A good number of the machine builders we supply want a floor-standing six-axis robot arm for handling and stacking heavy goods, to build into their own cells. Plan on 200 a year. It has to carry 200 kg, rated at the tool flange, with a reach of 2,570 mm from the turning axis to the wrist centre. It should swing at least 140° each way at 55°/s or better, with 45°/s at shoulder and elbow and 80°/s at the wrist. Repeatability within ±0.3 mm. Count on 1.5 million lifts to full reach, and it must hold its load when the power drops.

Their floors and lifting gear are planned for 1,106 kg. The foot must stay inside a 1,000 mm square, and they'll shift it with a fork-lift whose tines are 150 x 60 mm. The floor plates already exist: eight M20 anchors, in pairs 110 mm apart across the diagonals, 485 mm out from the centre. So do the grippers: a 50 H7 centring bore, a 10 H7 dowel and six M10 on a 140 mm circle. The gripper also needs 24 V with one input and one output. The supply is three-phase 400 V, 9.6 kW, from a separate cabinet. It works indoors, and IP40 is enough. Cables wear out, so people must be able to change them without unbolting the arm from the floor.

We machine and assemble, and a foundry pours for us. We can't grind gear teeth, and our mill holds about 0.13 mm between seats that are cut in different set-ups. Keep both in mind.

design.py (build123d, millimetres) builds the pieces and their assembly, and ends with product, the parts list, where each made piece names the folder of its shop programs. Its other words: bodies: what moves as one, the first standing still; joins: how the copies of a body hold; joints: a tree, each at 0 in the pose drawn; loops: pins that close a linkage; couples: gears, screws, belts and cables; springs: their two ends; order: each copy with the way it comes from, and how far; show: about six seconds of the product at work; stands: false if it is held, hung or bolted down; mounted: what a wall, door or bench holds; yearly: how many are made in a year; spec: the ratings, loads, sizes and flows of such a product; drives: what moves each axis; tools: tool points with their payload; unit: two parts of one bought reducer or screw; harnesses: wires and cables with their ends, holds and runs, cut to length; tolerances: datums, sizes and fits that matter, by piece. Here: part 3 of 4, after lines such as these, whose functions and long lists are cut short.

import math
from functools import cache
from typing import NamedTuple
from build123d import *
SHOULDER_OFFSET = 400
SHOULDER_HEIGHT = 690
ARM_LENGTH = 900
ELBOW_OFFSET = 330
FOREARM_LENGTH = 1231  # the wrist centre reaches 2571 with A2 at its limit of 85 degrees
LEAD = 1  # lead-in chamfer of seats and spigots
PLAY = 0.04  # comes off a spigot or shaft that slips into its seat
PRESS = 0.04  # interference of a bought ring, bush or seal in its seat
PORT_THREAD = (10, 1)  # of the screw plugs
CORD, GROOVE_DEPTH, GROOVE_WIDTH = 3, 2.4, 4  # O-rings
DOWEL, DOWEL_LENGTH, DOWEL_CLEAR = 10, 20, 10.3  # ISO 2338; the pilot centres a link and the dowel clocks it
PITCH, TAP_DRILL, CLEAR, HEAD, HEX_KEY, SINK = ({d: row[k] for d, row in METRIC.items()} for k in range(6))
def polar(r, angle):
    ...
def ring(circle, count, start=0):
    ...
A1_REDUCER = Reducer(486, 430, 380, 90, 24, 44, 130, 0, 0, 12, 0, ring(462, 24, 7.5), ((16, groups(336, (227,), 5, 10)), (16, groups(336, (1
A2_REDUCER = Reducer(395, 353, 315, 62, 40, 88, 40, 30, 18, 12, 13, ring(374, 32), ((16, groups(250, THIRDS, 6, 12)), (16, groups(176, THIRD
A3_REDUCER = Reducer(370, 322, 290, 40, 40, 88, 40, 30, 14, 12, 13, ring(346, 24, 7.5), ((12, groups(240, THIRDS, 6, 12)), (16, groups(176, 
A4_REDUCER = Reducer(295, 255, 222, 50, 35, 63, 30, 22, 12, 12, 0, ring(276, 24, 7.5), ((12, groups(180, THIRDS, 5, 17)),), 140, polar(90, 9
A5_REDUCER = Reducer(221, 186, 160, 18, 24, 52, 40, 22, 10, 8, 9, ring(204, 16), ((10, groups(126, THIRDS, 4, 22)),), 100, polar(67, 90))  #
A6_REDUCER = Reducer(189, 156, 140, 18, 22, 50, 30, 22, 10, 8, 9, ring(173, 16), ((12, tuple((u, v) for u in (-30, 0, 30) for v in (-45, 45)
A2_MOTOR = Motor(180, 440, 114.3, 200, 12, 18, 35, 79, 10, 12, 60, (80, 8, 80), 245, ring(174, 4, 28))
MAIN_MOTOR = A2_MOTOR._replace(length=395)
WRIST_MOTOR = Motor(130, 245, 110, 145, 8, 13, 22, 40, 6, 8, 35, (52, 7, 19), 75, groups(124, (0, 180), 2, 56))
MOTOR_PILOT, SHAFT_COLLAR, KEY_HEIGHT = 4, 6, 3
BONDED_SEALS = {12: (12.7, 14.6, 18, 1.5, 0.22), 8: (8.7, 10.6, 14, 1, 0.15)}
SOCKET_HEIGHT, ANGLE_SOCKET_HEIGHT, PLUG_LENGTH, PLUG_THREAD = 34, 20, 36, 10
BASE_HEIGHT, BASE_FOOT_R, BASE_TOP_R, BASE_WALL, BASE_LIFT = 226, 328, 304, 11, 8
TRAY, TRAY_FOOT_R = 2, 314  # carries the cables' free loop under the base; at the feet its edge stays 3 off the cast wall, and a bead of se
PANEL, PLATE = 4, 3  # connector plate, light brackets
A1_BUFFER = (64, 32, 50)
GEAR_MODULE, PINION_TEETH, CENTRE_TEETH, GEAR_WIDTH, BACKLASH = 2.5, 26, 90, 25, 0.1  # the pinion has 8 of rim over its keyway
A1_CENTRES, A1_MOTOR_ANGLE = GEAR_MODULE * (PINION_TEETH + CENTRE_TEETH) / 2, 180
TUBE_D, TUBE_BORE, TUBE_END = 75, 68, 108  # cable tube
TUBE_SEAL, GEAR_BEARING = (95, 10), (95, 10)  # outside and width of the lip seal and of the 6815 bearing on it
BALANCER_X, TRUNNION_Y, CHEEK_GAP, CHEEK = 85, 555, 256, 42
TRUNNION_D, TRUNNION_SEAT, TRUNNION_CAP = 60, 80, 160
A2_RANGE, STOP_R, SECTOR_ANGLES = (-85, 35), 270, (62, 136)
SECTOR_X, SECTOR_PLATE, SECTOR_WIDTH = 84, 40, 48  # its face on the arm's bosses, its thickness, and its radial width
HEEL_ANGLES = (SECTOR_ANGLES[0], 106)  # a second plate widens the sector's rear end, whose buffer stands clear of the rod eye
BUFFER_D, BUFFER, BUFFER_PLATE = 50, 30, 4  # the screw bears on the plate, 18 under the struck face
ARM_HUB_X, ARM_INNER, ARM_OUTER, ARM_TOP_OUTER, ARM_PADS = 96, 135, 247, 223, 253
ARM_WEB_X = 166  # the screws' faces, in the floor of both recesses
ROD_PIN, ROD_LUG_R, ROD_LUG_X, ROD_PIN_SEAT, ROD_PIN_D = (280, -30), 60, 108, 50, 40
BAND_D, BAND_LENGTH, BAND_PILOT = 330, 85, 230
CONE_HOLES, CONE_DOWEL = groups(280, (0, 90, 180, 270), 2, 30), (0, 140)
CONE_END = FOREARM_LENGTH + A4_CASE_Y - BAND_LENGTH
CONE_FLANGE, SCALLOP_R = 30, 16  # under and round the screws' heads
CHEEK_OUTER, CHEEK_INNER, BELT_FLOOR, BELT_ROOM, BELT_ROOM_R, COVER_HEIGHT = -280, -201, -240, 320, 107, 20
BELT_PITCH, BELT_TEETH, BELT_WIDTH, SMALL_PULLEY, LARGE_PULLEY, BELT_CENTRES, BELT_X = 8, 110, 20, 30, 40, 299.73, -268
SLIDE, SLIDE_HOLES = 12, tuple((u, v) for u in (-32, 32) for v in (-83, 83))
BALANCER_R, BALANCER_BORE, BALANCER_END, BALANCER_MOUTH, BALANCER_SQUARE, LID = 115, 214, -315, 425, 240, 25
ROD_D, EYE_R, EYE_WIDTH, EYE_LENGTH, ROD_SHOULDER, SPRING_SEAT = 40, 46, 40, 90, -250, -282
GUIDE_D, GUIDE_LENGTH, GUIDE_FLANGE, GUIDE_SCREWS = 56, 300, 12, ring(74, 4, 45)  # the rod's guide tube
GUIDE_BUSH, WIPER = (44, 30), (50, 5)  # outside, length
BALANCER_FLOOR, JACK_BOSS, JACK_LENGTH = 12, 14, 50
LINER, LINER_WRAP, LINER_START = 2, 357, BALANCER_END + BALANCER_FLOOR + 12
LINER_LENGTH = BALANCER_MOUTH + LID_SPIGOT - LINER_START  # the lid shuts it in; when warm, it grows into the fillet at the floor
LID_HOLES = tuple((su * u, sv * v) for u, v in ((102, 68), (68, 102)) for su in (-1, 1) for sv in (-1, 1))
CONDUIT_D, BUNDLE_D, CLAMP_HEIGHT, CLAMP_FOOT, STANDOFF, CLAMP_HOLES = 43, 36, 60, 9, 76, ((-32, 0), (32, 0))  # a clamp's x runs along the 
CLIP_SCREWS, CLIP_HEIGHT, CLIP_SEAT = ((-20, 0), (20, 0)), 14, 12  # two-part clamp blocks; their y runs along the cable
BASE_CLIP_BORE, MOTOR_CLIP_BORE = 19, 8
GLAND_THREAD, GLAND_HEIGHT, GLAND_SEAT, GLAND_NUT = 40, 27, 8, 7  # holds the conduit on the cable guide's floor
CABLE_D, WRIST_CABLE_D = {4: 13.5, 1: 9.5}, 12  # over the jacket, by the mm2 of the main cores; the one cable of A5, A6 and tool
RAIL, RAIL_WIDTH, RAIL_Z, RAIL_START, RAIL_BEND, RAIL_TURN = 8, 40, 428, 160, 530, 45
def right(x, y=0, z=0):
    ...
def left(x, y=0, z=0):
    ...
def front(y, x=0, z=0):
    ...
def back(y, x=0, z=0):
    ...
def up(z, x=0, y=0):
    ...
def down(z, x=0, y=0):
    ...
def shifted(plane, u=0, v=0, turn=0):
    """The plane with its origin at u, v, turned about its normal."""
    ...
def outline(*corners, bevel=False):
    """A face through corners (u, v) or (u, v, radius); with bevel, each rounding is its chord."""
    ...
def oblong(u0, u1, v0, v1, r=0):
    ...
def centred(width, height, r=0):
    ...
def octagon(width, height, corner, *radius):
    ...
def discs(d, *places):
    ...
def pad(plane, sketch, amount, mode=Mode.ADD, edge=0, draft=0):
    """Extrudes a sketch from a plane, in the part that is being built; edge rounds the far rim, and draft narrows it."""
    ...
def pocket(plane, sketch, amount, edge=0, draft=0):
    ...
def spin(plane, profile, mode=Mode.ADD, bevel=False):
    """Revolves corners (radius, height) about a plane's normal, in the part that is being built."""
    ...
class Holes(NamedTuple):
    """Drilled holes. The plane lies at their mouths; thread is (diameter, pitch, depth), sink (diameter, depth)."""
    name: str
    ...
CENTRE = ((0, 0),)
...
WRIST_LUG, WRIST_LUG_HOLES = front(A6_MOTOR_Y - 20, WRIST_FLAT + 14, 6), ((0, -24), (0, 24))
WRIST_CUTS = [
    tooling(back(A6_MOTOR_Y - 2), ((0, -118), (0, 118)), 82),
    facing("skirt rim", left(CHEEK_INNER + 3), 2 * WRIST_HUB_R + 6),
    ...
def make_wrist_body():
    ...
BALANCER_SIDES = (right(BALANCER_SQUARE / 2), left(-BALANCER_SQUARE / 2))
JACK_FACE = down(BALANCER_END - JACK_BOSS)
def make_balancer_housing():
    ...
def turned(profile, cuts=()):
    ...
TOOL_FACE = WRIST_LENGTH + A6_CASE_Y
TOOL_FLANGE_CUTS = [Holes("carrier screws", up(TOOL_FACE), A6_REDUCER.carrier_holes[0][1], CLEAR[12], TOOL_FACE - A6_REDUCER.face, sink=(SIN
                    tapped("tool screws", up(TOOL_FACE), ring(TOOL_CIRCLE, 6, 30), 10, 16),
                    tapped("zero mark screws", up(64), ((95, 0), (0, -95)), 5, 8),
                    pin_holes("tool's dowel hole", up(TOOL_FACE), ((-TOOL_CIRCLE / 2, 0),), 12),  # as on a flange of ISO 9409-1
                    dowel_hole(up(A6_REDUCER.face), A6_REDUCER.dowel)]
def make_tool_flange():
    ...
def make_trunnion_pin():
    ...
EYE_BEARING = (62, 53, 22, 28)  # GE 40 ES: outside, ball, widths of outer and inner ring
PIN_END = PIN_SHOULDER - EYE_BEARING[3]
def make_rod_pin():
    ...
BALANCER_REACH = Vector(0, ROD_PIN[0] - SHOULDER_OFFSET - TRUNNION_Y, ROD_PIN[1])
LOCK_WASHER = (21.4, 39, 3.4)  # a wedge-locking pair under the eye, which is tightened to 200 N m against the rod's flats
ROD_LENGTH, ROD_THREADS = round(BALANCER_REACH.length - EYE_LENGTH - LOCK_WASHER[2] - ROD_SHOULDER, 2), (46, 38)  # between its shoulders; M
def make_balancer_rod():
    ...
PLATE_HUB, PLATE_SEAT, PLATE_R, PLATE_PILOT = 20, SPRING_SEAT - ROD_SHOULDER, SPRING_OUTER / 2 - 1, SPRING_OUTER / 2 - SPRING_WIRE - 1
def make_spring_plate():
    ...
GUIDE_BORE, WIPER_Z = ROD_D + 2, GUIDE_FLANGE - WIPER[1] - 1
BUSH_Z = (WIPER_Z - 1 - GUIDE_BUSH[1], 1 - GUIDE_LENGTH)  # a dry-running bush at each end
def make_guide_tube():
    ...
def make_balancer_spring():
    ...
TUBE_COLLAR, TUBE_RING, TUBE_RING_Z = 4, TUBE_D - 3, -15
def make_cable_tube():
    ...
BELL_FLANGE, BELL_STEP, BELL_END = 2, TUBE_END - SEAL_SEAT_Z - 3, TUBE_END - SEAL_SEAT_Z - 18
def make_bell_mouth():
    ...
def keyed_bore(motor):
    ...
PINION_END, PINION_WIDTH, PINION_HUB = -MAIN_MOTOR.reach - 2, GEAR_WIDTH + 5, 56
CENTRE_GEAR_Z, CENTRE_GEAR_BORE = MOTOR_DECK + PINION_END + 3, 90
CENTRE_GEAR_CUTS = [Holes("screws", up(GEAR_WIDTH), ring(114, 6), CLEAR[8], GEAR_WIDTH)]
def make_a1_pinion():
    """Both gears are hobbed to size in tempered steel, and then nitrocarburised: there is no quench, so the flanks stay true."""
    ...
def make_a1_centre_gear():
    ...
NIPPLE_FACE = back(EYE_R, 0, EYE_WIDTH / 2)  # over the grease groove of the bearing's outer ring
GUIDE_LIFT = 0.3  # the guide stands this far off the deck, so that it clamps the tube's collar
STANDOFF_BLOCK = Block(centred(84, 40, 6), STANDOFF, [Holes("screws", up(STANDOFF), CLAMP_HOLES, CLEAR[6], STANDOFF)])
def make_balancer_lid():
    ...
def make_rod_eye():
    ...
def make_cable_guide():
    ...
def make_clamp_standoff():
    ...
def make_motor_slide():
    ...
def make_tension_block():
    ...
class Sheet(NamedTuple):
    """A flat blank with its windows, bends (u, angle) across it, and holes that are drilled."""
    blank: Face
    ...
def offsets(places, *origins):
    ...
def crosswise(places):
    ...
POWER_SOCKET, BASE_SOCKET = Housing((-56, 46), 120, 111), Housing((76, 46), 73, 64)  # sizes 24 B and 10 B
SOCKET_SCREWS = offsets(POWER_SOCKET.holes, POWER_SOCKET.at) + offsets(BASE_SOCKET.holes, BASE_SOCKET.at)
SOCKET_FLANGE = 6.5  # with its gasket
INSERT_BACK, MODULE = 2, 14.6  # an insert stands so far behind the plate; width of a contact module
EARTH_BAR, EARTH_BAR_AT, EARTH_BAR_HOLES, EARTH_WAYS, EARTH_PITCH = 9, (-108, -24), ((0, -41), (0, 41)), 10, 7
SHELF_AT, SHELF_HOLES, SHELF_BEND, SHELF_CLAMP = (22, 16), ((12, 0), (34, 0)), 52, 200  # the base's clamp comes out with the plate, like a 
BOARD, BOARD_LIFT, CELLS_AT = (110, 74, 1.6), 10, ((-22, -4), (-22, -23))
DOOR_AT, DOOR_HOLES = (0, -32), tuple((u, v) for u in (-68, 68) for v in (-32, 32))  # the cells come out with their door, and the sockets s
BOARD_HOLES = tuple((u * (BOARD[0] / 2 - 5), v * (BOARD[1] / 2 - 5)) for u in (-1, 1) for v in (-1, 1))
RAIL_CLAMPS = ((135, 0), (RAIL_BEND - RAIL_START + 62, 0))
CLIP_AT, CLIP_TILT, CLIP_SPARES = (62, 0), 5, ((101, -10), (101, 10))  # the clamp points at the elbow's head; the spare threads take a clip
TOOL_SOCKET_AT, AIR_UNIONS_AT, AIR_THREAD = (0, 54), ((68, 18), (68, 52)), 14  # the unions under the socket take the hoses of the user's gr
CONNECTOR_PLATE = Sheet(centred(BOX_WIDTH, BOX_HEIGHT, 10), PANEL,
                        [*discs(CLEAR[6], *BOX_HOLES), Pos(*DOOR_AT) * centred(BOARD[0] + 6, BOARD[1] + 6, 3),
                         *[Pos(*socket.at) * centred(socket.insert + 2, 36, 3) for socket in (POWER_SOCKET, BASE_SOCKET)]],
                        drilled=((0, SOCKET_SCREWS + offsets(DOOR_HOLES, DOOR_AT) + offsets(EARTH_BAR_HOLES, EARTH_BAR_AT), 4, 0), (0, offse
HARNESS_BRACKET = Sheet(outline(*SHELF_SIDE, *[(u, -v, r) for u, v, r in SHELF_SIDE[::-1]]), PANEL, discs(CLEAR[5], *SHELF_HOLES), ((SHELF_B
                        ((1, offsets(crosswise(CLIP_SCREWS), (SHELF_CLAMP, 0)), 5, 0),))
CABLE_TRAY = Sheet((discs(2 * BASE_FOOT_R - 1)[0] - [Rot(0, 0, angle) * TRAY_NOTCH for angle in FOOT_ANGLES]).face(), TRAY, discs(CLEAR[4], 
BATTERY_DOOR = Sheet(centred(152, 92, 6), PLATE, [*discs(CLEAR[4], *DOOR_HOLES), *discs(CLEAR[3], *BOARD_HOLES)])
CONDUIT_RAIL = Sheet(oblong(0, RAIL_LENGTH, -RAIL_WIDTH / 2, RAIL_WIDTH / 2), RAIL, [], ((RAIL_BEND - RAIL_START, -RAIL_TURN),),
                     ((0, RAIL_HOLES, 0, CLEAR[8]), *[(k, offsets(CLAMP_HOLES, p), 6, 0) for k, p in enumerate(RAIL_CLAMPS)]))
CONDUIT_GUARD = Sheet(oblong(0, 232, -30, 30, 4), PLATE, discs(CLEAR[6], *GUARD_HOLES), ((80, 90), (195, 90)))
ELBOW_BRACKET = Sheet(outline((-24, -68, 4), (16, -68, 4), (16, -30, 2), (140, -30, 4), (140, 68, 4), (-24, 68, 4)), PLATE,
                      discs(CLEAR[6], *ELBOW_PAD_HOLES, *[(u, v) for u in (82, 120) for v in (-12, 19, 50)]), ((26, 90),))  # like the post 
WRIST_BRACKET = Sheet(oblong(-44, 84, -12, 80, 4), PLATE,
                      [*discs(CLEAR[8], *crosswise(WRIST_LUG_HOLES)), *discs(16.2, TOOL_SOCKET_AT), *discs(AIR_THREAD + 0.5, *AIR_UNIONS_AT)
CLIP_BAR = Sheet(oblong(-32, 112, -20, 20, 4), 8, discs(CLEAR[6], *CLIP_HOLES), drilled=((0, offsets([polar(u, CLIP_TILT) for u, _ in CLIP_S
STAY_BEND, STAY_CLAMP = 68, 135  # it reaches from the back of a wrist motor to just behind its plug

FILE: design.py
MOTOR_STAY = Sheet(oblong(46, STAY_CLAMP + 15, -37, 37, 5), PLATE, discs(CLEAR[5], *WRIST_MOTOR.ties[:2]), ((STAY_BEND, -90),), ((1, offsets(crosswise(CLIP_SCREWS), (STAY_CLAMP, 0)), 5, 0),))


def sector(start, end):
    """A plate on the circle of the A2 stops, between two angles."""
    arcs = [Edge.make_circle(STOP_R + side * SECTOR_WIDTH / 2, start_angle=start, end_angle=end) for side in (1, -1)]
    return Sheet(Face(Wire([*arcs, *[Edge.make_line(arcs[1] @ t, arcs[0] @ t) for t in (0, 1)]])), SECTOR_PLATE, drilled=((0, SECTOR_HOLES, 0, CLEAR[20]),))


STOP_SECTOR, STOP_HEEL = sector(*SECTOR_ANGLES), sector(*HEEL_ANGLES)


def make_connector_plate():
    return CONNECTOR_PLATE.build()


def make_harness_bracket():
    return HARNESS_BRACKET.build()


def make_cable_tray():
    return CABLE_TRAY.build()


def make_battery_door():
    return BATTERY_DOOR.build()


def make_conduit_rail():
    return CONDUIT_RAIL.build()


def make_conduit_guard():
    return CONDUIT_GUARD.build()


def make_elbow_bracket():
    return ELBOW_BRACKET.build()


def make_wrist_bracket():
    return WRIST_BRACKET.build()


def make_clip_bar():
    return CLIP_BAR.build()


def make_motor_stay():
    return MOTOR_STAY.build()


def make_stop_sector():
    return STOP_SECTOR.build()


def make_stop_heel():
    return STOP_HEEL.build()


def make_spring_liner():
    """Rolled from sheet with an open seam; it springs out against the housing's bore, and keeps the coils off the aluminium."""
    r = BALANCER_BORE / 2
    with BuildPart() as liner:
        revolve(Plane.XZ * oblong(r - LINER, r, 0, LINER_LENGTH), Axis.Z, LINER_WRAP)
    return liner.part


def make_battery_board():
    with BuildPart() as board:
        with BuildSketch():
            Rectangle(*BOARD[:2])
            with Locations(*BOARD_HOLES):
                Circle(1.6, mode=Mode.SUBTRACT)
            with Locations(*offsets(((2.75, 6), (49.2, -6)), *CELLS_AT)):  # pegs of the AA cells' holders
                Circle(1.3, mode=Mode.SUBTRACT)
        extrude(amount=BOARD[2])
    return board.part


# ================================================================ bought units
CARRIER_THREAD, END_THREAD, TIE_THREAD, RUN = 28, 26, 12, 0.04  # depths of their tapped holes; play inside them
A1_INPUT_TOP = CENTRE_GEAR_Z - BASE_HEIGHT


def tube(bore, outside, length):
    return turned([(bore / 2, 0), (outside / 2, 0), (outside / 2, length), (bore / 2, length)])


def pin_ring(r, play):
    """The border of case and carrier, upward: two main bearings with the pin ring between them."""
    c = (r.carrier - PLAY) / 2 + play
    return [(c, -r.back), (c, play - 4), (c - 8, play - 4), (c - 8, r.thick - play), (c, r.thick - play)]


@cache
def reducer_case(r):
    s, f, nose = (r.spigot - PLAY) / 2, r.flange / 2, r.face - 10
    groove = [(s, -8 - GROOVE_WIDTH / 2), (r.spigot / 2 - 2.5, -8 - GROOVE_WIDTH / 2), (r.spigot / 2 - 2.5, -8 + GROOVE_WIDTH / 2), (s, -8 + GROOVE_WIDTH / 2)]
    inside = pin_ring(r, RUN)
    return turned([(s - LEAD, -r.back), (s, LEAD - r.back), *groove, (s, 0), (f, 0), (f, r.thick), (s, r.thick), (s, nose), (inside[0][0], nose), *inside[::-1]],
                  [Holes("screws", up(r.thick), r.case_holes, CLEAR[r.screw], r.thick, sink=(HEAD[r.screw] + 1, r.sunk) if r.sunk else None)])


def make_a5_reducer_case():
    """Here the case is the output; its end cap carries the tip of the input gear, and one of its windows lies behind the carrier's dowel."""
    r = A5_REDUCER
    wall, tip, journal = r.carrier / 2 + 1, -r.back - r.spur - 3, r.pinion / 2 + RUN
    with BuildPart() as case:
        add(reducer_case(r))
        spin(Plane.XY, [(wall, -r.back), (wall + 3, -r.back), (wall + 3, tip - 3), (journal, tip - 3), (journal, tip), (wall, tip)])
        pocket(up(tip), discs(34, *ring(126, 6, 30)), -3)
    return case.part


@cache
def reducer_carrier(r):
    c, seal = (r.carrier - PLAY) / 2, (r.face_ring + CORD) / 2
    groove = [(seal + GROOVE_WIDTH / 2, r.face), (seal + GROOVE_WIDTH / 2, r.face - GROOVE_DEPTH), (seal - GROOVE_WIDTH / 2, r.face - GROOVE_DEPTH), (seal - GROOVE_WIDTH / 2, r.face)]
    with BuildPart() as carrier:
        spin(Plane.XY, [(r.bore / 2, -r.back), *pin_ring(r, 0), (c, r.face - 0.5), (c - 0.5, r.face), *groove, (r.bore / 2, r.face)])
        for d, places in r.carrier_holes:
            pocket(up(r.face), discs(d, *places), -CARRIER_THREAD)
        pocket(up(r.face), discs(DOWEL, r.dowel), -DOWEL_LENGTH / 2)
        if r.spur:  # crankshafts, with the spur gears of the first stage
            cranks = [polar(r.carrier / 4, angle) for angle in r.cranks]
            pad(down(-r.back), discs(r.pinion, *cranks), 2)
            pad(down(-r.back - 2), discs(r.carrier / 2 - r.pinion - 1, *cranks), r.spur)
        else:  # race of the hollow input's bearing
            pocket(Plane.XY, discs(r.bore + 16), 20)
    return carrier.part


def make_a1_input():
    r, top = A1_REDUCER.bore / 2 - RUN, A1_INPUT_TOP
    pilot = (CENTRE_GEAR_BORE - PLAY) / 2
    return turned([(TUBE_D / 2 + 5, -A1_REDUCER.back), (r, -A1_REDUCER.back), (r, RUN), (r + 8, RUN), (r + 8, 20 - RUN), (r, 20 - RUN), (r, top), (pilot, top), (pilot, top + 7), (pilot - LEAD, top + 8), (TUBE_D / 2 + 5, top + 8)],
                  [Holes("threads", up(top), CENTRE_GEAR_CUTS[0].places, 8, 20)])

def gear_length(seat, case, r):
    """From the motor's face to the far side of the spur gears."""
    return round((case.position - seat.position).length - r.back - 1)


@cache
def input_gear(motor, r, length):
    """Stands in the motor's frame: a keyed hub, a shank and the pinion, bored for the draw screw."""
    hub, end = motor.hub / 2, -motor.reach - 10
    with BuildPart() as gear:
        spin(Plane.XY, [(0, -SHAFT_COLLAR), (hub, -SHAFT_COLLAR), (hub, end + 5), (hub - 2, end), (r.pinion / 2, end), (r.pinion / 2, -length), (0, -length)])
        pocket(Plane.XY, keyed_bore(motor), -motor.reach - 1)
        pocket(Plane.XY, discs(motor.end_screw + 0.5), -length)
    return gear.part


@cache
def seal_ring(d):
    return tube(*BONDED_SEALS[d][1:4])


@cache
def seal_lip(d):
    bore, web, _, thick, proud = BONDED_SEALS[d]
    r, width = bore / 2, (web - bore) / 2
    half = [(r, 0.3 * thick), (r + width / 4, -proud), (r + width / 2, -proud), (web / 2 - 0.01, 0)]
    return turned([*half, *[(x, thick - z) for x, z in half[::-1]]])


A5_FLOOR = A5_REDUCER.face + A5_WEB  # the belt room's floor in the A5 reducer's frame
KEY_LENGTH, KEY_Z = 28, A5_FLOOR + 22


def make_a5_input_gear():
    r, shoulder, end = A5_REDUCER, A5_REDUCER.face + 8, A5_FLOOR + WRIST_MOTOR.reach
    with BuildPart() as gear:
        spin(Plane.XY, [(0, -r.back - r.spur - 6), (r.pinion / 2, -r.back - r.spur - 6), (r.pinion / 2, shoulder - 20), (17.5, shoulder - 20), (17.5, shoulder - 1), (16, shoulder),
                        (12.5, shoulder), (12.5, A5_FLOOR - 0.5), (10.99, A5_FLOOR - 0.5), (10.99, end), (0, end)])
        pocket(right(8, 0, KEY_Z), centred(6, KEY_LENGTH, 3), 6)
        pocket(up(end), discs(8), -END_THREAD)
    return gear.part


def make_key():
    with BuildPart() as key:
        pad(right(0), centred(6, KEY_LENGTH, 3), 6)
    return key.part


def motor_socket(motor):
    """The plane at the mouth of the M23 socket: straight on the large motors, angled to the rear on the small ones."""
    if motor is WRIST_MOTOR:
        return up(motor.socket, motor.size / 2 + ANGLE_SOCKET_HEIGHT)
    return right(motor.size / 2 + SOCKET_HEIGHT, 0, motor.socket)


def rotor_outline(motor, play):
    """Front journal, magnet core, rear journal, brake disc and encoder disc."""
    journal, core, end = motor.shaft / 2 + 4 + play, 0.28 * motor.size + 20 * play, motor.length
    stack, brake = round(0.62 * end), round(0.76 * end)
    return [(journal, -SHAFT_COLLAR), (journal, 36 - play), (core, 36 - play), (core, stack + play), (journal, stack + play), (journal, brake - 10 * play), (core, brake - 10 * play),
            (core, brake + 8 + 10 * play), (5 + play, brake + 8 + 10 * play), (5 + play, end - 20 - 10 * play), (20 + 20 * play, end - 20 - 10 * play),
            (20 + 20 * play, end - 17 + 10 * play), (0, end - 17 + 10 * play)]


@cache
def motor_case(motor):
    size, stack, rear = motor.size, round(0.68 * motor.length), motor.rear
    socket = motor_socket(motor)
    with BuildPart() as case:
        pad(Plane.XY, octagon(size, size, 8), motor.flange)
        pad(Plane.XY, discs(motor.pilot - PLAY), -MOTOR_PILOT)
        with BuildSketch(up(motor.flange)):  # the stator's jacket, with ways for the screws
            Rectangle(size, size)
            with GridLocations(size, size, 2, 2):
                RectangleRounded(0.38 * size, 0.38 * size, 8, mode=Mode.SUBTRACT)
            with PolarLocations(size / 2, 4):
                Rectangle(6, 0.36 * size, mode=Mode.SUBTRACT)
        extrude(amount=stack - motor.flange)
        pad(up(stack), discs(size - 4), rear - stack, edge=6)  # brake
        pocket(up(stack), discs(2 * size)[0] - discs(size - 8), 1.5)  # seam behind the jacket
        pad(up(stack), discs(size // 9, *motor.ties), rear - stack)
        pocket(up(rear), discs(5, *motor.ties), -TIE_THREAD)
        pad(up(rear), discs(round(0.66 * size)), motor.length - rear, edge=8)  # encoder
        if motor is WRIST_MOTOR:
            pad(right(size / 2 - 4, 0, motor.socket - 30), centred(28, 28, 4), ANGLE_SOCKET_HEIGHT + 18, edge=3)
        else:
            pad(right(size / 2 - 4, 0, motor.socket), centred(56, 46, 6), 18, edge=3)
        pad(socket, discs(23), -22)
        pocket(Plane.XY, discs(CLEAR[motor.screw], *motor_holes(motor)), motor.flange)
        spin(Plane.XY, [(0, -SHAFT_COLLAR), *rotor_outline(motor, RUN)], Mode.SUBTRACT)
    return case.part


@cache
def motor_rotor(motor):
    r = motor.shaft / 2 - 0.01
    with BuildPart() as rotor:
        spin(Plane.XY, [(0, -motor.reach), (r - LEAD, -motor.reach), (r, LEAD - motor.reach), (r, -SHAFT_COLLAR), *rotor_outline(motor, 0)])
        pad(right(r - 3, 0, -(motor.reach + SHAFT_COLLAR) / 2), centred(motor.key - 0.02, motor.reach - SHAFT_COLLAR - 6, motor.key / 2 - 0.1), 3 + KEY_HEIGHT)
        pocket(up(-motor.reach), discs(motor.end_screw), END_THREAD)
    return rotor.part


def make_motor_plug():
    return turned([(0, 0), (11.5, 0), (11.5, -PLUG_THREAD), (15, -PLUG_THREAD), (15, 12), (13, 14), (13, PLUG_LENGTH - 8), (10, PLUG_LENGTH), (0, PLUG_LENGTH)])


BELT_BACK, BELT_LAND, BELT_TOOTH = 1.55, 0.69, ((-2.9, 0), (-1.8, 2.6), (0, 3.3), (1.8, 2.6), (2.9, 0))  # HTD 8M
BELT_Z, PULLEY_END = BELT_FLOOR - BELT_X, WRIST_MOTOR.reach + 1


def pitch_radius(count):
    return count * BELT_PITCH / (2 * math.pi)


def pulley(count, start, flange):
    """Only the small pulley has flanges: the belt is hooked over it and pushed onto the large one."""
    r, half = pitch_radius(count) - BELT_LAND, BELT_WIDTH / 2 + 1
    with BuildPart() as wheel:
        with BuildSketch(up(BELT_Z - half)):
            Circle(r)
            with PolarLocations(r - 0.8, count):
                Circle(2.7, mode=Mode.SUBTRACT)
        extrude(amount=2 * half)
        cheek = discs(2 * r + 8 if flange else 2 * r - 8)
        pad(down(BELT_Z - half), cheek, 2)
        pad(up(BELT_Z + half), cheek, PULLEY_END - BELT_Z - half)
        pad(up(start), discs(32), BELT_Z - start)
        pocket(Plane.XY, keyed_bore(WRIST_MOTOR), PULLEY_END)
    return wheel.part


def make_belt():
    large, small = pitch_radius(LARGE_PULLEY), pitch_radius(SMALL_PULLEY)
    lean = math.degrees(math.asin((large - small) / BELT_CENTRES))

    def loop(h):
        ends = [[Vector(u, 0) + Vector(*polar(r + h, a)) for a in angles] for u, r, angles in ((0, large, (90 - lean, 180, lean - 90)), (BELT_CENTRES, small, (lean - 90, 0, 90 - lean)))]
        return Wire([Edge.make_three_point_arc(*ends[0]), Edge.make_line(ends[0][2], ends[1][0]), Edge.make_three_point_arc(*ends[1]), Edge.make_line(ends[1][2], ends[0][0])])

    line, inside = loop(0), []
    for k in range(BELT_TEETH):
        for along, depth in BELT_TOOTH:
            t = (k + 0.5 + along / BELT_PITCH) / BELT_TEETH
            inside.append(line @ t + Vector(0, 0, 1).cross(line % t) * (BELT_LAND + depth))
    with BuildPart() as belt:
        pad(up(-BELT_WIDTH / 2), Face(loop(BELT_BACK), [Wire.make_polygon(inside)]), BELT_WIDTH)
    return belt.part


@cache
def screw(d, length):
    """ISO 4762."""
    with BuildPart() as bolt:
        spin(Plane.XY, [(0, -length), (d / 2 - 0.5, -length), (d / 2, 0.5 - length), (d / 2, 0), (HEAD[d] / 2, 0), (HEAD[d] / 2, 0.9 * d), (HEAD[d] / 2 - 0.09 * d, d), (0, d)])
        with BuildSketch(up(d)):
            RegularPolygon(HEX_KEY[d] / 2, 6, major_radius=False)
        extrude(amount=-0.55 * d, mode=Mode.SUBTRACT)
    return bolt.part


def make_rod_nut():
    with BuildPart() as nut:
        with BuildSketch():
            RegularPolygon(15, 6, major_radius=False)
        extrude(amount=18)
        spin(Plane.XY, [(0, 18), (14, 18), (12, 24), (0, 24)])
        pocket(Plane.XY, discs(20), 24)
    return nut.part


def make_jack_screw():
    """ISO 4026 M16 x 50. Run in against the rod's end, it holds the spring while the rod pin is fitted or drawn; in service it is backed off and locked."""
    with BuildPart() as jack:
        spin(Plane.XY, [(0, -JACK_LENGTH), (6, -JACK_LENGTH), (8, 2 - JACK_LENGTH), (8, 0), (0, 0)])
        with BuildSketch():
            RegularPolygon(4, 6, major_radius=False)
        extrude(amount=-10, mode=Mode.SUBTRACT)
    return jack.part


def make_dowel():
    r = DOWEL / 2
    return turned([(0, 0), (r - 0.5, 0), (r, 1), (r, DOWEL_LENGTH - 1), (r - 0.5, DOWEL_LENGTH), (0, DOWEL_LENGTH)])


def make_grease_nipple():
    with BuildPart() as nipple:
        spin(Plane.XY, [(1, -5.5), (3, -5.5), (3, 3), (2.45, 4.4), (2.45, 5.8), (3.25, 6.8), (3.25, 7.9), (1.6, 10.5), (0, 10.5), (0, 3), (1, 3)])
        add(hexagon(7, 4, 3))
    return nipple.part


def gear_bearing(outer):
    outside, width = GEAR_BEARING
    r, play = (TUBE_D + outside) / 4 + RUN * outer, RUN * outer
    seat = (outside if outer else TUBE_D) / 2
    return turned([(seat, 0), (r, 0), (r, 3 - play), (r + 2, 3 - play), (r + 2, width - 3 + play), (r, width - 3 + play), (r, width), (seat, width)])


def make_grease_plug():
    with BuildPart() as plug:
        spin(Plane.XY, [(0, -8), (5, -8), (5, 0), (0, 0)])
        with BuildSketch():
            RegularPolygon(2.5, 6, major_radius=False)
        extrude(amount=-4, mode=Mode.SUBTRACT)
    return plug.part


@cache
def o_ring(bore):
    with BuildPart() as cord:
        Torus((bore + CORD) / 2, CORD / 2)
    return cord.part


@cache
def lip_seal(shaft, outside, width):
    """The air side lies on z = 0."""
    r, rim = shaft / 2, (outside + PRESS) / 2
    return turned([(r + 1.7, 0), (rim, 0), (rim, width - 0.7), (rim - 0.7, width), (rim - 2.5, width), (rim - 2.5, 2), (r + 3, 2), (r + 3, width - 0.5), (r + 1.7, width - 0.5), (r, 0.7 * width)])


def make_rod_wiper():
    r, rim = ROD_D / 2, (WIPER[0] + PRESS) / 2
    return turned([(r + 1, 0), (rim, 0), (rim, WIPER[1]), (r + 2.5, WIPER[1]), (r + 1, WIPER[1] + 3), (r, WIPER[1] + 3), (r, WIPER[1] + 2)])


def eye_bearing(outer):
    outside, ball, width, inner_width = EYE_BEARING
    with BuildPart() as race:
        if outer:
            Cylinder(outside / 2, width)
            Sphere(ball / 2 + RUN, mode=Mode.SUBTRACT)
        else:
            Sphere(ball / 2)
            Cylinder(outside / 2, inner_width, mode=Mode.INTERSECT)
            Cylinder(ROD_PIN_D / 2, inner_width, mode=Mode.SUBTRACT)
    return race.part


def buffer(shape, height=BUFFER):
    with BuildPart() as block:
        pad(Plane.XY, shape, height, edge=3)
        machine([Holes("screw", up(height), CENTRE, CLEAR[8], height, sink=(15, height - BUFFER_PLATE))])
    return block.part


def hinged_clamp(bore):
    with BuildPart() as clamp:
        pad(Plane.XY, centred(84, 40, 6), CLAMP_FOOT)
        pad(right(-22), outline((-18, CLAMP_FOOT), (18, CLAMP_FOOT), (34, CLAMP_HEIGHT - 22, 12), (34, CLAMP_HEIGHT + 34, 26), (-34, CLAMP_HEIGHT + 34, 26), (-34, CLAMP_HEIGHT - 22, 12)), 44)
        pocket(right(-22, 0, CLAMP_HEIGHT), discs(bore), 44)
        pocket(front(-34, 0, CLAMP_HEIGHT), discs(12), -6)  # the catch and the hinge pin
        pocket(back(34, 0, CLAMP_HEIGHT), discs(12), -6)
        pocket(Plane.XY, discs(CLEAR[6], *CLAMP_HOLES), CLAMP_FOOT)
    return clamp.part


@cache
def cable_clamp(bore):
    with BuildPart() as clamp:
        pad(Plane.XY, centred(54, 30, 4), 2 * CLIP_HEIGHT, edge=2)
        pocket(front(15, 0, CLIP_HEIGHT), discs(bore), 30)
        machine([Holes("screws", up(2 * CLIP_HEIGHT), CLIP_SCREWS, CLEAR[5], 2 * CLIP_HEIGHT, sink=(SINK[5], 2 * CLIP_HEIGHT - CLIP_SEAT))])
    return clamp.part


def make_conduit_gland():
    way, socket = GLAND_THREAD / 2 - 3.5, CONDUIT_D / 2
    with BuildPart() as gland:
        spin(Plane.XY, [(way, -13, 2), (GLAND_THREAD / 2, -13), (GLAND_THREAD / 2, 0), (socket + 3, 0), (socket + 3, GLAND_HEIGHT, 1), (socket, GLAND_HEIGHT), (socket, 6), (way, 6, 2)])
        add(hexagon(50, CONDUIT_D + 2, 9))
    return gland.part


def bulkhead_socket(housing):
    with BuildPart() as socket:
        pad(Plane.XY, centred(housing.shell + 20, 43, 4), SOCKET_FLANGE)
        pad(Plane.XY, centred(housing.shell, 43, 6), 29)
        pad(front(26, 0, 20), discs(7), 52)  # pins of the locking lever
        pocket(up(29), centred(housing.insert, 34, 3), -12)
        pad(Plane.XY, centred(housing.insert, 34, 3), -PANEL - INSERT_BACK)
        pocket(Plane.XY, discs(CLEAR[4], *housing.holes), SOCKET_FLANGE)
    return socket.part


def make_earth_bar():
    ways = [(0, (k - (EARTH_WAYS - 1) / 2) * EARTH_PITCH) for k in range(EARTH_WAYS)]
    with BuildPart() as bar:
        pad(Plane.XY, centred(EARTH_BAR, 2 * EARTH_BAR_HOLES[1][1] + 10), EARTH_BAR)
        pad(up(EARTH_BAR), discs(6, *ways), 4, edge=1)  # terminal screws
        pocket(right(-EARTH_BAR / 2, 0, EARTH_BAR / 2), discs(5, *crosswise(ways)), EARTH_BAR)
        pocket(Plane.XY, discs(CLEAR[4], *EARTH_BAR_HOLES), EARTH_BAR)
    return bar.part


def make_tool_socket():
    return turned([(0, -15), (8, -15), (8, 0), (12, 0), (12, 7), (11, 8), (6, 8), (6, 1), (0, 1)])


def make_air_union():
    """Bulkhead union with a push-in collet at each end; its hexagon bears on z = 0."""
    r = AIR_THREAD / 2
    with BuildPart() as union:
        spin(Plane.XY, [(3, -17), (6, -17), (6, -15.5), (4.5, -15.5), (4.5, -14), (r, -14), (r, 15, 1), (4.5, 15), (4.5, 16.5), (6, 16.5), (6, 18), (3, 18)])
        add(hexagon(17, 6, 6))
    return union.part


def hexagon(flats, bore, length):
    with BuildPart() as nut:
        with BuildSketch():
            RegularPolygon(flats / 2, 6, major_radius=False)
            Circle(bore / 2, mode=Mode.SUBTRACT)
        extrude(amount=length)
    return nut.part


# ================================================================ places
FLOOR = Location()
SHOULDER = Pos(0, -SHOULDER_OFFSET, SHOULDER_HEIGHT)
ELBOW = SHOULDER * Pos(0, 0, ARM_LENGTH)
WRIST = ELBOW * Pos(0, -FOREARM_LENGTH, ELBOW_OFFSET)
BALANCER = Plane((BALANCER_X, TRUNNION_Y, SHOULDER_HEIGHT), x_dir=(1, 0, 0), z_dir=BALANCER_REACH).location


def at(link, plane, height=0, u=0, v=0):
    return link * plane.location * Pos(u, v, height)


def each(place, points, height=0):
    return [place * Pos(u, v, height) for u, v in points]


OVER = Rot(180, 0, 0)
WASHERS = {4: (4.3, 8, 1), 6: (6.4, 11, 1.4), 10: (10.5, 20, 2), 12: (13, 24, 2.5)}
REDUCERS = {"A1": A1_REDUCER, "A2": A2_REDUCER, "A3": A3_REDUCER, "A4": A4_REDUCER, "A5": A5_REDUCER, "A6": A6_REDUCER}
MOTORS = {"A1": MAIN_MOTOR, "A2": A2_MOTOR, "A3": MAIN_MOTOR, "A4": WRIST_MOTOR, "A5": WRIST_MOTOR, "A6": WRIST_MOTOR}
CASE = {"A1": at(FLOOR, A1_CASE), "A2": at(FLOOR, A2_CASE), "A3": at(ELBOW, A3_CASE), "A4": at(ELBOW, A4_CASE), "A5": at(WRIST, A5_CASE), "A6": at(WRIST, A6_CASE)}
SLIDE_AT = at(WRIST, A5_SEAT)
SEAT = {"A1": at(FLOOR, A1_SEAT), "A2": at(FLOOR, A2_SEAT), "A3": at(ELBOW, A3_SEAT), "A4": at(ELBOW, A4_SEAT), "A5": SLIDE_AT * OVER, "A6": at(WRIST, shifted(A6_SEAT, turn=90))}
PLUG = {axis: at(SEAT[axis], motor_socket(motor)) for axis, motor in MOTORS.items()}
GEAR = {axis: gear_length(SEAT[axis], CASE[axis], REDUCERS[axis]) for axis in ("A2", "A3", "A4", "A6")}
GEAR_END = {axis: SEAT[axis] * Pos(0, 0, -length) * OVER for axis, length in GEAR.items()}
CENTRE_TURN = Rot(0, 0, A1_MOTOR_ANGLE)
CENTRE_GEAR_AT = Pos(0, 0, CENTRE_GEAR_Z) * CENTRE_TURN
PULLEY_AT = at(WRIST, left(BELT_FLOOR))
PLATE_AT = at(FLOOR, BOX_FACE)
EARTH_BAR_PLACE = PLATE_AT * Pos(*EARTH_BAR_AT) * OVER * Pos(0, 0, WASHERS[4][2])
SHELF_PLACE = PLATE_AT * Pos(*SHELF_AT) * Rot(0, 0, 90) * OVER
BASE_CLIP = SHELF_PLACE * HARNESS_BRACKET.leg(1) * Pos(SHELF_CLAMP, 0, PANEL) * Rot(0, 0, 90)
DOOR_PLACE = PLATE_AT * Pos(*DOOR_AT, PANEL)
BOARD_PLACE = DOOR_PLACE * Pos(0, 0, -BOARD_LIFT) * OVER
LID_AT = BALANCER * Pos(0, 0, BALANCER_MOUTH + LID)
PIN_AT = at(SHOULDER, PIN_FACE)
EYE_AT = BALANCER * Pos(0, 0, BALANCER_REACH.length) * Rot(0, -90, 0)
CLIP = at(WRIST, CLIP_PAD, CLIP_BAR.thickness, *CLIP_AT) * Rot(0, 0, CLIP_TILT)
ARCH_CLIP, BACK_CLIP = at(ELBOW, ARCH_CLIP_FACE), at(ELBOW, BACK_CLIP_FACE)
STAY_AT = {axis: SEAT[axis] * Pos(0, 0, WRIST_MOTOR.rear) for axis in ("A5", "A6")}
MOTOR_CLIP = {axis: place * MOTOR_STAY.leg(1) * Pos(STAY_CLAMP, 0, PLATE) * Rot(0, 0, 90) for axis, place in STAY_AT.items()}
WRIST_BRACKET_AT = at(WRIST, shifted(WRIST_LUG, turn=-90))
TOOL_SOCKET = WRIST_BRACKET_AT * Pos(*TOOL_SOCKET_AT, PLATE)
AIR_UNIONS = each(WRIST_BRACKET_AT * WRIST_BRACKET.leg(1), AIR_UNIONS_AT, PLATE)
STANDOFF_AT = at(SHOULDER, ARM_CLAMPS[2], ARM_WEB_X - ARM_PADS)
CLAMPS = [at(FLOOR, FAR_CLAMP), *[at(FLOOR, RAIL_FACE) * CONDUIT_RAIL.leg(k) * Pos(*RAIL_CLAMPS[k], RAIL) for k in (1, 0)],
          *[at(SHOULDER, face) for face in ARM_CLAMPS[:2]], STANDOFF_AT * Pos(0, 0, STANDOFF_BLOCK.height)]  # from the turret to the elbow
GREASE_PLUGS = [(body, place) for body, link, cuts in (("base", FLOOR, BASE_CUTS), ("turret", FLOOR, TURRET_CUTS), ("lower arm", SHOULDER, ARM_CUTS),
                                                       ("elbow", ELBOW, ELBOW_CUTS), ("forearm", CASE["A4"], BAND_CUTS), ("wrist", WRIST, WRIST_CUTS), ("forearm", WRIST, FOREARM_CUTS))
                for cut in cuts if isinstance(cut, Holes) and cut.thread and cut.thread[:2] == PORT_THREAD for place in each(at(link, cut.plane), cut.places)]
WASHER_M12, WASHER_M8 = (13.5, 44, 4), (9, 28, 3)  # ISO 7094
SLIDE_WASHER = (8.4, 21, 4)  # DIN 7349
GUIDE_AT = at(FLOOR, MOTOR_DECK_PLANE, GUIDE_LIFT)
A1_MOTOR_RING = 108
DOWELS = [CASE[axis] * Pos(*place, z - DOWEL_LENGTH / 2) for axis, place, z in (*[(axis, r.dowel, r.face) for axis, r in REDUCERS.items()], ("A4", CONE_DOWEL, BAND_LENGTH))]


def case_screws(axis):
    r = REDUCERS[axis]
    return each(CASE[axis], r.case_holes, r.thick - r.sunk)


def carrier_screws(axis, web, row=0):
    r = REDUCERS[axis]
    return each(CASE[axis], r.carrier_holes[row][1], r.face + web)


def motor_screws(axis):
    return each(SEAT[axis], motor_holes(MOTORS[axis]), MOTORS[axis].flange)


def draw_screw(axis):
    return [GEAR_END[axis] * Pos(0, 0, BONDED_SEALS[MOTORS[axis].end_screw][3])]


# cap screws of grade 12.9, set with thread lock but for those of the earth and the battery door: thread, length, body, places
SCREWS = {
    "A1 case screw": (12, 45, "base", case_screws("A1")),
    "A1 sunk carrier screw": (16, 120, "turret", carrier_screws("A1", A1_WEBS[0])),
    "A1 carrier screw": (16, 130, "turret", carrier_screws("A1", A1_WEBS[1], 1)),
    "A1 motor screw": (12, 35, "turret", motor_screws("A1")),
    "A1 pinion screw": (12, 25, "A1 rotor", [SEAT["A1"] * Pos(0, 0, PINION_END - WASHER_M12[2]) * OVER]),
    "Centre gear screw": (8, 40, "A1 input", each(CENTRE_GEAR_AT, CENTRE_GEAR_CUTS[0].places, GEAR_WIDTH)),
    "A1 buffer screw": (8, 16, "turret", [at(FLOOR, face, BUFFER_PLATE) for face in A1_BUFFERS]),
    "Bonding screw": (8, 16, "base", [at(FLOOR, BONDING_FACE)]),
    "Tray screw": (4, 10, "base", each(down(BASE_LIFT).location, TRAY_HOLES, TRAY)),
    "Guide screw": (6, 25, "turret", each(GUIDE_AT, GUIDE_HOLES, 14)),
    "A2 case screw": (12, 50, "turret", case_screws("A2")),
    "A2 outer carrier screw": (16, 50, "lower arm", carrier_screws("A2", ARM_WEB)),
    "A2 inner carrier screw": (16, 50, "lower arm", carrier_screws("A2", ARM_WEB, 1)),
    "A2 motor screw": (12, 40, "turret", motor_screws("A2")),
    "A2 draw screw": (12, 80, "A2 rotor", draw_screw("A2")),
    "A2 buffer screw": (8, 16, "turret", [at(FLOOR, face, BUFFER_PLATE) for face in A2_BUFFERS]),
    "Sector screw": (20, 110, "lower arm", [at(SHOULDER, left(SECTOR_X - 2 * SECTOR_PLATE, *p)) for p in SECTOR_HOLES]),
    "Lid screw": (12, 55, "balancer", each(LID_AT, LID_HOLES)),
    "Guide tube screw": (6, 25, "balancer", each(LID_AT, GUIDE_SCREWS, GUIDE_FLANGE)),
    "Near trunnion screw": (8, 20, "turret", each(at(FLOOR, TRUNNION_FACES[0]), TRUNNION_HOLES, 5)),
    "Far trunnion screw": (8, 20, "turret", each(at(FLOOR, TRUNNION_FACES[1]), TRUNNION_HOLES, 5)),
    "Rod pin screw": (8, 20, "lower arm", each(PIN_AT, PIN_HOLES, 5)),
    "Eye bearing screw": (12, 25, "lower arm", [PIN_AT * Pos(0, 0, PIN_END - WASHER_M12[2]) * OVER]),
    "A3 case screw": (12, 50, "elbow", case_screws("A3")),
    "A3 outer carrier screw": (12, 50, "lower arm", carrier_screws("A3", ARM_WEB)),
    "A3 inner carrier screw": (16, 50, "lower arm", carrier_screws("A3", ARM_WEB, 1)),
    "A3 motor screw": (12, 40, "elbow", motor_screws("A3")),
    "A3 draw screw": (12, 100, "A3 rotor", draw_screw("A3")),
    "A3 buffer screw": (8, 16, "lower arm", [at(SHOULDER, face, BUFFER_PLATE) for face in A3_BUFFERS]),
    "A4 case screw": (12, 60, "elbow", case_screws("A4")),
    "A4 carrier screw": (12, 50, "forearm", carrier_screws("A4", BAND_WEB + WASHERS[12][2])),
    "A4 motor screw": (8, 30, "elbow", motor_screws("A4")),
    "A4 draw screw": (8, 50, "A4 rotor", draw_screw("A4")),
    "Forearm screw": (12, 55, "forearm", each(at(WRIST, front(CONE_END)), CONE_HOLES, CONE_FLANGE + WASHERS[12][2])),
    "A5 case screw": (8, 30, "wrist", case_screws("A5")),
    "A5 carrier screw": (10, 50, "forearm", carrier_screws("A5", A5_WEB + WASHERS[10][2])),
    "A5 motor screw": (8, 25, "forearm", motor_screws("A5")),
    "Slide screw": (8, 30, "forearm", each(SLIDE_AT, SLIDE_HOLES, SLIDE + SLIDE_WASHER[2])),
    "Tension block screw": (6, 25, "forearm", each(at(WRIST, TENSIONER), TENSIONER_HOLES, SLIDE)),
    "Tension screw": (6, 30, "forearm", [at(WRIST, TENSIONER, SLIDE / 2, -12) * Rot(0, -90, 0)]),
    "Motor pulley screw": (8, 20, "A5 rotor", each(SLIDE_AT, CENTRE, PULLEY_END + WASHER_M8[2])),
    "Input pulley screw": (8, 20, "A5 input", each(PULLEY_AT, CENTRE, PULLEY_END + WASHER_M8[2])),
    "Cover screw": (5, 20, "forearm", each(at(WRIST, left(CHEEK_OUTER)), COVER_HOLES, COVER_HEIGHT - 10)),
    "A6 case screw": (8, 30, "wrist", case_screws("A6")),
    "A6 carrier screw": (12, 35, "flange", carrier_screws("A6", TOOL_FACE - 20 - A6_REDUCER.face)),
    "A6 motor screw": (8, 30, "wrist", motor_screws("A6")),
    "A6 draw screw": (8, 90, "A6 rotor", draw_screw("A6")),
    "Zero mark screw": (5, 8, "flange", each(at(CASE["A6"], TOOL_FLANGE_CUTS[2].plane), TOOL_FLANGE_CUTS[2].places)),
    "Plate screw": (6, 12, "base", each(PLATE_AT, BOX_HOLES, PANEL)),
    "Earth screw": (6, 12, "base", [at(FLOOR, EARTH_BOSS, WASHERS[6][2])]),
    "Socket screw": (4, 10, "base", each(PLATE_AT, SOCKET_SCREWS, PANEL + SOCKET_FLANGE)),
    "Earth bar screw": (4, 16, "base", each(EARTH_BAR_PLACE, EARTH_BAR_HOLES, EARTH_BAR)),
    "Harness bracket screw": (5, 8, "base", each(SHELF_PLACE, SHELF_HOLES, PANEL)),
    "Door screw": (4, 8, "base", each(DOOR_PLACE, DOOR_HOLES, PLATE + WASHERS[4][2])),

    "Standoff screw": (3, 8, "base", each(DOOR_PLACE, BOARD_HOLES, PLATE)),
    "Board screw": (3, 6, "base", each(BOARD_PLACE, BOARD_HOLES, BOARD[2])),
    "Base clamp screw": (5, 16, "base", each(BASE_CLIP, CLIP_SCREWS, CLIP_SEAT)),
    "Turret clamp screw": (6, 16, "turret", [p for clamp in CLAMPS[:3] for p in each(clamp, CLAMP_HOLES, CLAMP_FOOT)]),
    "Arm clamp screw": (6, 16, "lower arm", [p for clamp in CLAMPS[3:5] for p in each(clamp, CLAMP_HOLES, CLAMP_FOOT)]),
    "Top clamp screw": (6, 95, "lower arm", each(CLAMPS[5], CLAMP_HOLES, CLAMP_FOOT)),
    "Rail screw": (8, 20, "turret", each(at(FLOOR, RAIL_FACE), RAIL_HOLES, RAIL)),
    "Guard screw": (6, 12, "turret", each(at(FLOOR, GUARD_FACE), GUARD_HOLES, PLATE)),
    "Elbow bracket screw": (6, 12, "elbow", each(at(ELBOW, ELBOW_PAD), ELBOW_PAD_HOLES, PLATE)),
    "Post screw": (10, 70, "elbow", [at(ELBOW, POST_FACE, 55)]),
    "Clip bar screw": (6, 20, "forearm", each(at(WRIST, CLIP_PAD), CLIP_HOLES, CLIP_BAR.thickness)),
    "Cable clamp screw": (5, 20, "forearm", each(CLIP, CLIP_SCREWS, CLIP_SEAT)),
    "Elbow clamp screw": (5, 25, "elbow", each(ARCH_CLIP, CLIP_SCREWS, CLIP_SEAT) + each(BACK_CLIP, CLIP_SCREWS, CLIP_SEAT)),
    "A5 stay screw": (5, 12, "forearm", each(STAY_AT["A5"], WRIST_MOTOR.ties[:2], PLATE)),
    "A6 stay screw": (5, 12, "wrist", each(STAY_AT["A6"], WRIST_MOTOR.ties[:2], PLATE)),
    "A5 clamp screw": (5, 16, "forearm", each(MOTOR_CLIP["A5"], CLIP_SCREWS, CLIP_SEAT)),
    "A6 clamp screw": (5, 16, "wrist", each(MOTOR_CLIP["A6"], CLIP_SCREWS, CLIP_SEAT)),
    "Wrist bracket screw": (8, 20, "wrist", each(at(WRIST, WRIST_LUG), WRIST_LUG_HOLES, PLATE))}


def screws(name):
    d, length, _, places = SCREWS[name]
    return [place * screw(d, length) for place in places]


def washers(name):
    d, _, _, places = SCREWS[f"{name} screw"]
    washer = tube(*WASHERS[d])
    return [place * Pos(0, 0, -WASHERS[d][2]) * washer for place in places]


def case_ring(axis):
    return CASE[axis] * Pos(0, 0, -8) * o_ring(REDUCERS[axis].spigot - 5)


def carrier_ring(axis):
    r = REDUCERS[axis]
    return CASE[axis] * Pos(0, 0, r.face - GROOVE_DEPTH + CORD / 2) * o_ring(r.face_ring)


def input_seal(axis):
    motor = MOTORS[axis]
    outside, width, floor = motor.seal
    return SEAT[axis] * Pos(0, 0, width - floor) * OVER * lip_seal(motor.hub, outside, width)


def reducer_input(axis):
    return SEAT[axis] * input_gear(MOTORS[axis], REDUCERS[axis], GEAR[axis])


if __name__ == "__main__":
    trunnion_pin, clamp, plug, grease_plug = make_trunnion_pin(), hinged_clamp(CONDUIT_D), make_motor_plug(), make_grease_plug()
    long_buffer, round_buffer, pad_buffer = buffer(centred(*A1_BUFFER[:2], 6), A1_BUFFER[2]), buffer(discs(BUFFER_D)), buffer(centred(66, 50, 6))
    dowel, stay, air_union, guide_bush = make_dowel(), make_motor_stay(), make_air_union(), tube(ROD_D + 0.06, GUIDE_BUSH[0] + PRESS, GUIDE_BUSH[1])
    bearing_seats = [CASE["A5"] * Pos(0, 0, z) for z in (A5_REDUCER.face + 8, A5_FLOOR - 12)]
    assembly = Compound(children=[
        FLOOR * make_base(),  # Base-1
        FLOOR * make_turret(),  # Turret-1
        SHOULDER * make_lower_arm(),  # Lower arm-1
        ELBOW * make_elbow_housing(),  # Elbow housing-1
        CASE["A4"] * make_roll_band(),  # Roll band-1
        WRIST * make_forearm(),  # Forearm-1
        at(WRIST, left(CHEEK_OUTER)) * make_belt_cover(),  # Belt cover-1
        WRIST * make_wrist_body(),  # Wrist body-1
        CASE["A6"] * make_tool_flange(),  # Tool flange-1
        BALANCER * make_balancer_housing(),  # Balancer housing-1
        LID_AT * OVER * make_balancer_lid(),  # Balancer lid-1
        LID_AT * make_guide_tube(),  # Guide tube-1
        *[LID_AT * Pos(0, 0, z) * guide_bush for z in BUSH_Z],  # Guide bush
        LID_AT * Pos(0, 0, WIPER_Z) * make_rod_wiper(),  # Rod wiper-1
        BALANCER * Pos(0, 0, BALANCER_END + BALANCER_FLOOR - JACK_LENGTH) * OVER * make_jack_screw(),  # Jack screw-1
        at(BALANCER, JACK_FACE) * hexagon(24, 16, 14.8),  # Jack nut-1
        BALANCER * Pos(0, 0, ROD_SHOULDER + ROD_LENGTH) * tube(*LOCK_WASHER),  # Eye lock washer-1
        at(EYE_AT * Pos(0, 0, -EYE_WIDTH / 2), NIPPLE_FACE) * make_grease_nipple(),  # Grease nipple-1
        BALANCER * Pos(0, 0, ROD_SHOULDER) * make_balancer_rod(),  # Balancer rod-1
        BALANCER * Pos(0, 0, LINER_START) * Rot(0, 0, 90) * make_spring_liner(),  # Spring liner-1
        BALANCER * Pos(0, 0, SPRING_SEAT) * make_balancer_spring(),  # Balancer spring-1
        BALANCER * Pos(0, 0, ROD_SHOULDER) * make_spring_plate(),  # Spring plate-1
        BALANCER * Pos(0, 0, ROD_SHOULDER - PLATE_HUB) * OVER * make_rod_nut(),  # Rod nut-1
        EYE_AT * Pos(0, 0, -EYE_WIDTH / 2) * make_rod_eye(),  # Rod eye-1
        EYE_AT * eye_bearing(True),  # Eye bearing outer ring-1
        EYE_AT * eye_bearing(False),  # Eye bearing inner ring-1
        PIN_AT * make_rod_pin(),  # Rod pin-1
        *[at(FLOOR, face) * trunnion_pin for face in TRUNNION_FACES],  # Trunnion pin
        *[at(BALANCER, side, -13) * tube(TRUNNION_D, TRUNNION_D + 5 + PRESS, 12) for side in BALANCER_SIDES],  # Trunnion bush
        *[place * OVER * tube(*WASHER_M12) for place in (SEAT["A1"] * Pos(0, 0, PINION_END), PIN_AT * Pos(0, 0, PIN_END))],  # End washer
        SEAT["A1"] * make_a1_pinion(),  # A1 pinion-1
        CENTRE_GEAR_AT * make_a1_centre_gear(),  # A1 centre gear-1
        CENTRE_GEAR_AT * Pos(0, 0, GEAR_WIDTH - GEAR_BEARING[1]) * gear_bearing(True),  # Gear bearing outer ring-1
        CENTRE_GEAR_AT * Pos(0, 0, GEAR_WIDTH - GEAR_BEARING[1]) * gear_bearing(False),  # Gear bearing inner ring-1
        at(FLOOR, MOTOR_DECK_PLANE) * make_cable_tube(),  # Cable tube-1
        GUIDE_AT * make_cable_guide(),  # Cable guide-1
        GUIDE_AT * Pos(0, 0, GLAND_SEAT) * make_conduit_gland(),  # Conduit gland-1
        GUIDE_AT * Pos(0, 0, TUBE_COLLAR - GUIDE_LIFT - GLAND_NUT) * hexagon(50, GLAND_THREAD, GLAND_NUT),  # Gland nut-1
        at(FLOOR, MOTOR_DECK_PLANE, TUBE_RING_Z) * o_ring(TUBE_RING),  # Tube O-ring-1
        SEAT["A1"] * Pos(0, 0, CORD / 2 - MOTOR_PILOT - GROOVE_DEPTH) * o_ring(A1_MOTOR_RING),  # A1 motor O-ring-1
        Pos(0, 0, SEAL_SEAT_Z) * make_bell_mouth(),  # Bell mouth-1
        Pos(0, 0, SEAL_SEAT_Z + BELL_FLANGE) * lip_seal(TUBE_D, *TUBE_SEAL),  # Tube seal-1
        *[place * dowel for place in DOWELS],  # Dowel
        *[at(FLOOR, face) * long_buffer for face in A1_BUFFERS],  # A1 buffer
        at(SHOULDER, right(SECTOR_X - SECTOR_PLATE)) * make_stop_sector(),  # Stop sector-1
        at(SHOULDER, right(SECTOR_X - 2 * SECTOR_PLATE)) * make_stop_heel(),  # Stop heel-1
        *[at(FLOOR, face) * round_buffer for face in A2_BUFFERS],  # A2 buffer
        *[at(SHOULDER, face) * pad_buffer for face in A3_BUFFERS],  # A3 buffer
        CASE["A1"] * reducer_case(A1_REDUCER),  # A1 reducer case-1
        CASE["A1"] * reducer_carrier(A1_REDUCER),  # A1 reducer carrier-1
        CASE["A1"] * CENTRE_TURN * make_a1_input(),  # A1 reducer input-1
        CASE["A2"] * reducer_case(A2_REDUCER),  # A2 reducer case-1
        CASE["A2"] * reducer_carrier(A2_REDUCER),  # A2 reducer carrier-1
        reducer_input("A2"),  # A2 reducer input-1
        CASE["A3"] * reducer_case(A3_REDUCER),  # A3 reducer case-1
        CASE["A3"] * reducer_carrier(A3_REDUCER),  # A3 reducer carrier-1
        reducer_input("A3"),  # A3 reducer input-1
        CASE["A4"] * reducer_case(A4_REDUCER),  # A4 reducer case-1
        CASE["A4"] * reducer_carrier(A4_REDUCER),  # A4 reducer carrier-1
        reducer_input("A4"),  # A4 reducer input-1
        CASE["A5"] * make_a5_reducer_case(),  # A5 reducer case-1
        CASE["A5"] * reducer_carrier(A5_REDUCER),  # A5 reducer carrier-1
        CASE["A5"] * make_a5_input_gear(),  # A5 reducer input-1
        CASE["A6"] * reducer_case(A6_REDUCER),  # A6 reducer case-1
        CASE["A6"] * reducer_carrier(A6_REDUCER),  # A6 reducer carrier-1
        reducer_input("A6"),  # A6 reducer input-1
        case_ring("A1"),  # A1 case O-ring-1
        carrier_ring("A1"),  # A1 carrier O-ring-1
        case_ring("A2"),  # A2 case O-ring-1
        carrier_ring("A2"),  # A2 carrier O-ring-1
        case_ring("A3"),  # A3 case O-ring-1
        carrier_ring("A3"),  # A3 carrier O-ring-1
        case_ring("A4"),  # A4 case O-ring-1
        carrier_ring("A4"),  # A4 carrier O-ring-1
        case_ring("A5"),  # A5 case O-ring-1
        carrier_ring("A5"),  # A5 carrier O-ring-1
        case_ring("A6"),  # A6 case O-ring-1
        carrier_ring("A6"),  # A6 carrier O-ring-1
        *[input_seal(axis) for axis in ("A2", "A3")],  # Main input seal
        input_seal("A4"),  # Wrist input seal-1
        CASE["A5"] * Pos(0, 0, A5_REDUCER.face + 8) * OVER * lip_seal(WRIST_MOTOR.hub, *WRIST_MOTOR.seal[:2]),  # Wrist input seal-2
        input_seal("A6"),  # Wrist input seal-3
        *[GEAR_END[axis] * seal_ring(MAIN_MOTOR.end_screw) for axis in ("A2", "A3")],  # Main bonded seal ring
        *[GEAR_END[axis] * seal_lip(MAIN_MOTOR.end_screw) for axis in ("A2", "A3")],  # Main bonded seal lip
        *[GEAR_END[axis] * seal_ring(WRIST_MOTOR.end_screw) for axis in ("A4", "A6")],  # Wrist bonded seal ring
        *[GEAR_END[axis] * seal_lip(WRIST_MOTOR.end_screw) for axis in ("A4", "A6")],  # Wrist bonded seal lip
        *[SEAT[axis] * motor_case(MAIN_MOTOR) for axis in ("A1", "A3")],  # Main motor
        *[SEAT[axis] * motor_rotor(MAIN_MOTOR) for axis in ("A1", "A3")],  # Main motor rotor
        SEAT["A2"] * motor_case(A2_MOTOR),  # Shoulder motor-1
        SEAT["A2"] * motor_rotor(A2_MOTOR),  # Shoulder motor rotor-1
        *[SEAT[axis] * motor_case(WRIST_MOTOR) for axis in ("A4", "A5", "A6")],  # Wrist motor
        *[SEAT[axis] * motor_rotor(WRIST_MOTOR) for axis in ("A4", "A5", "A6")],  # Wrist motor rotor
        *[PLUG[axis] * plug for axis in ("A1", "A2", "A3")],  # Motor plug
        *[PLUG[axis] * plug for axis in ("A4", "A5", "A6")],  # Wrist motor plug
        *[place * tube(25, 32, 12) for place in bearing_seats],  # Input bearing inner ring
        *[place * tube(32 + 2 * RUN, 47, 12) for place in bearing_seats],  # Input bearing outer ring
        bearing_seats[0] * Pos(0, 0, 12) * tube(25.1, 32, 3),  # Bearing spacer-1
        CASE["A5"] * Pos(8, 0, KEY_Z) * make_key(),  # Pulley key-1
        PULLEY_AT * pulley(LARGE_PULLEY, 0, flange=False),  # Input pulley-1
        SLIDE_AT * pulley(SMALL_PULLEY, SHAFT_COLLAR, flange=True),  # Motor pulley-1
        *[place * Pos(0, 0, PULLEY_END) * tube(*WASHER_M8) for place in (PULLEY_AT, SLIDE_AT)],  # Pulley washer
        PULLEY_AT * Pos(0, 0, BELT_Z) * make_belt(),  # Timing belt-1
        SLIDE_AT * make_motor_slide(),  # Motor slide-1
        *[place * tube(*SLIDE_WASHER) for place in each(SLIDE_AT, SLIDE_HOLES, SLIDE)],  # Slide washer
        at(WRIST, TENSIONER) * make_tension_block(),  # Tension block-1
        *[place * grease_plug for _, place in GREASE_PLUGS],  # Grease plug
        PLATE_AT * make_connector_plate(),  # Connector plate-1
        Pos(0, 0, BASE_LIFT - TRAY) * make_cable_tray(),  # Cable tray-1
        DOOR_PLACE * make_battery_door(),  # Battery door-1
        PLATE_AT * Pos(*POWER_SOCKET.at, PANEL) * bulkhead_socket(POWER_SOCKET),  # Power socket-1
        PLATE_AT * Pos(*BASE_SOCKET.at, PANEL) * bulkhead_socket(BASE_SOCKET),  # Base socket-1
        EARTH_BAR_PLACE * make_earth_bar(),  # Earth bar-1
        *[place * tube(*WASHERS[4]) for place in each(EARTH_BAR_PLACE, EARTH_BAR_HOLES, -WASHERS[4][2])],  # Earth bar washer
        SHELF_PLACE * make_harness_bracket(),  # Harness bracket-1
        BOARD_PLACE * make_battery_board(),  # Battery board-1
        *[place * hexagon(5.5, 3, BOARD_LIFT) for place in each(BOARD_PLACE, BOARD_HOLES, -BOARD_LIFT)],  # Board standoff
        at(FLOOR, RAIL_FACE) * make_conduit_rail(),  # Conduit rail-1
        at(FLOOR, GUARD_FACE) * make_conduit_guard(),  # Conduit guard-1
        STANDOFF_AT * make_clamp_standoff(),  # Clamp standoff-1
        CLAMPS[0] * hinged_clamp(BUNDLE_D),  # Bundle clamp-1
        *[place * clamp for place in CLAMPS[1:]],  # Conduit clamp
        at(ELBOW, ELBOW_PAD) * make_elbow_bracket(),  # Elbow bracket-1
        at(ELBOW, POST_FACE) * tube(10.5, 18, 55),  # Cable post-1
        at(WRIST, CLIP_PAD) * make_clip_bar(),  # Clip bar-1
        CLIP * cable_clamp(WRIST_CABLE_D),  # Cable clamp-1
        ARCH_CLIP * cable_clamp(CABLE_D[4]),  # Arch clamp-1
        BACK_CLIP * cable_clamp(CABLE_D[1]),  # Back clamp-1
        BASE_CLIP * cable_clamp(BASE_CLIP_BORE),  # Base clamp-1
        *[place * stay for place in STAY_AT.values()],  # Motor stay
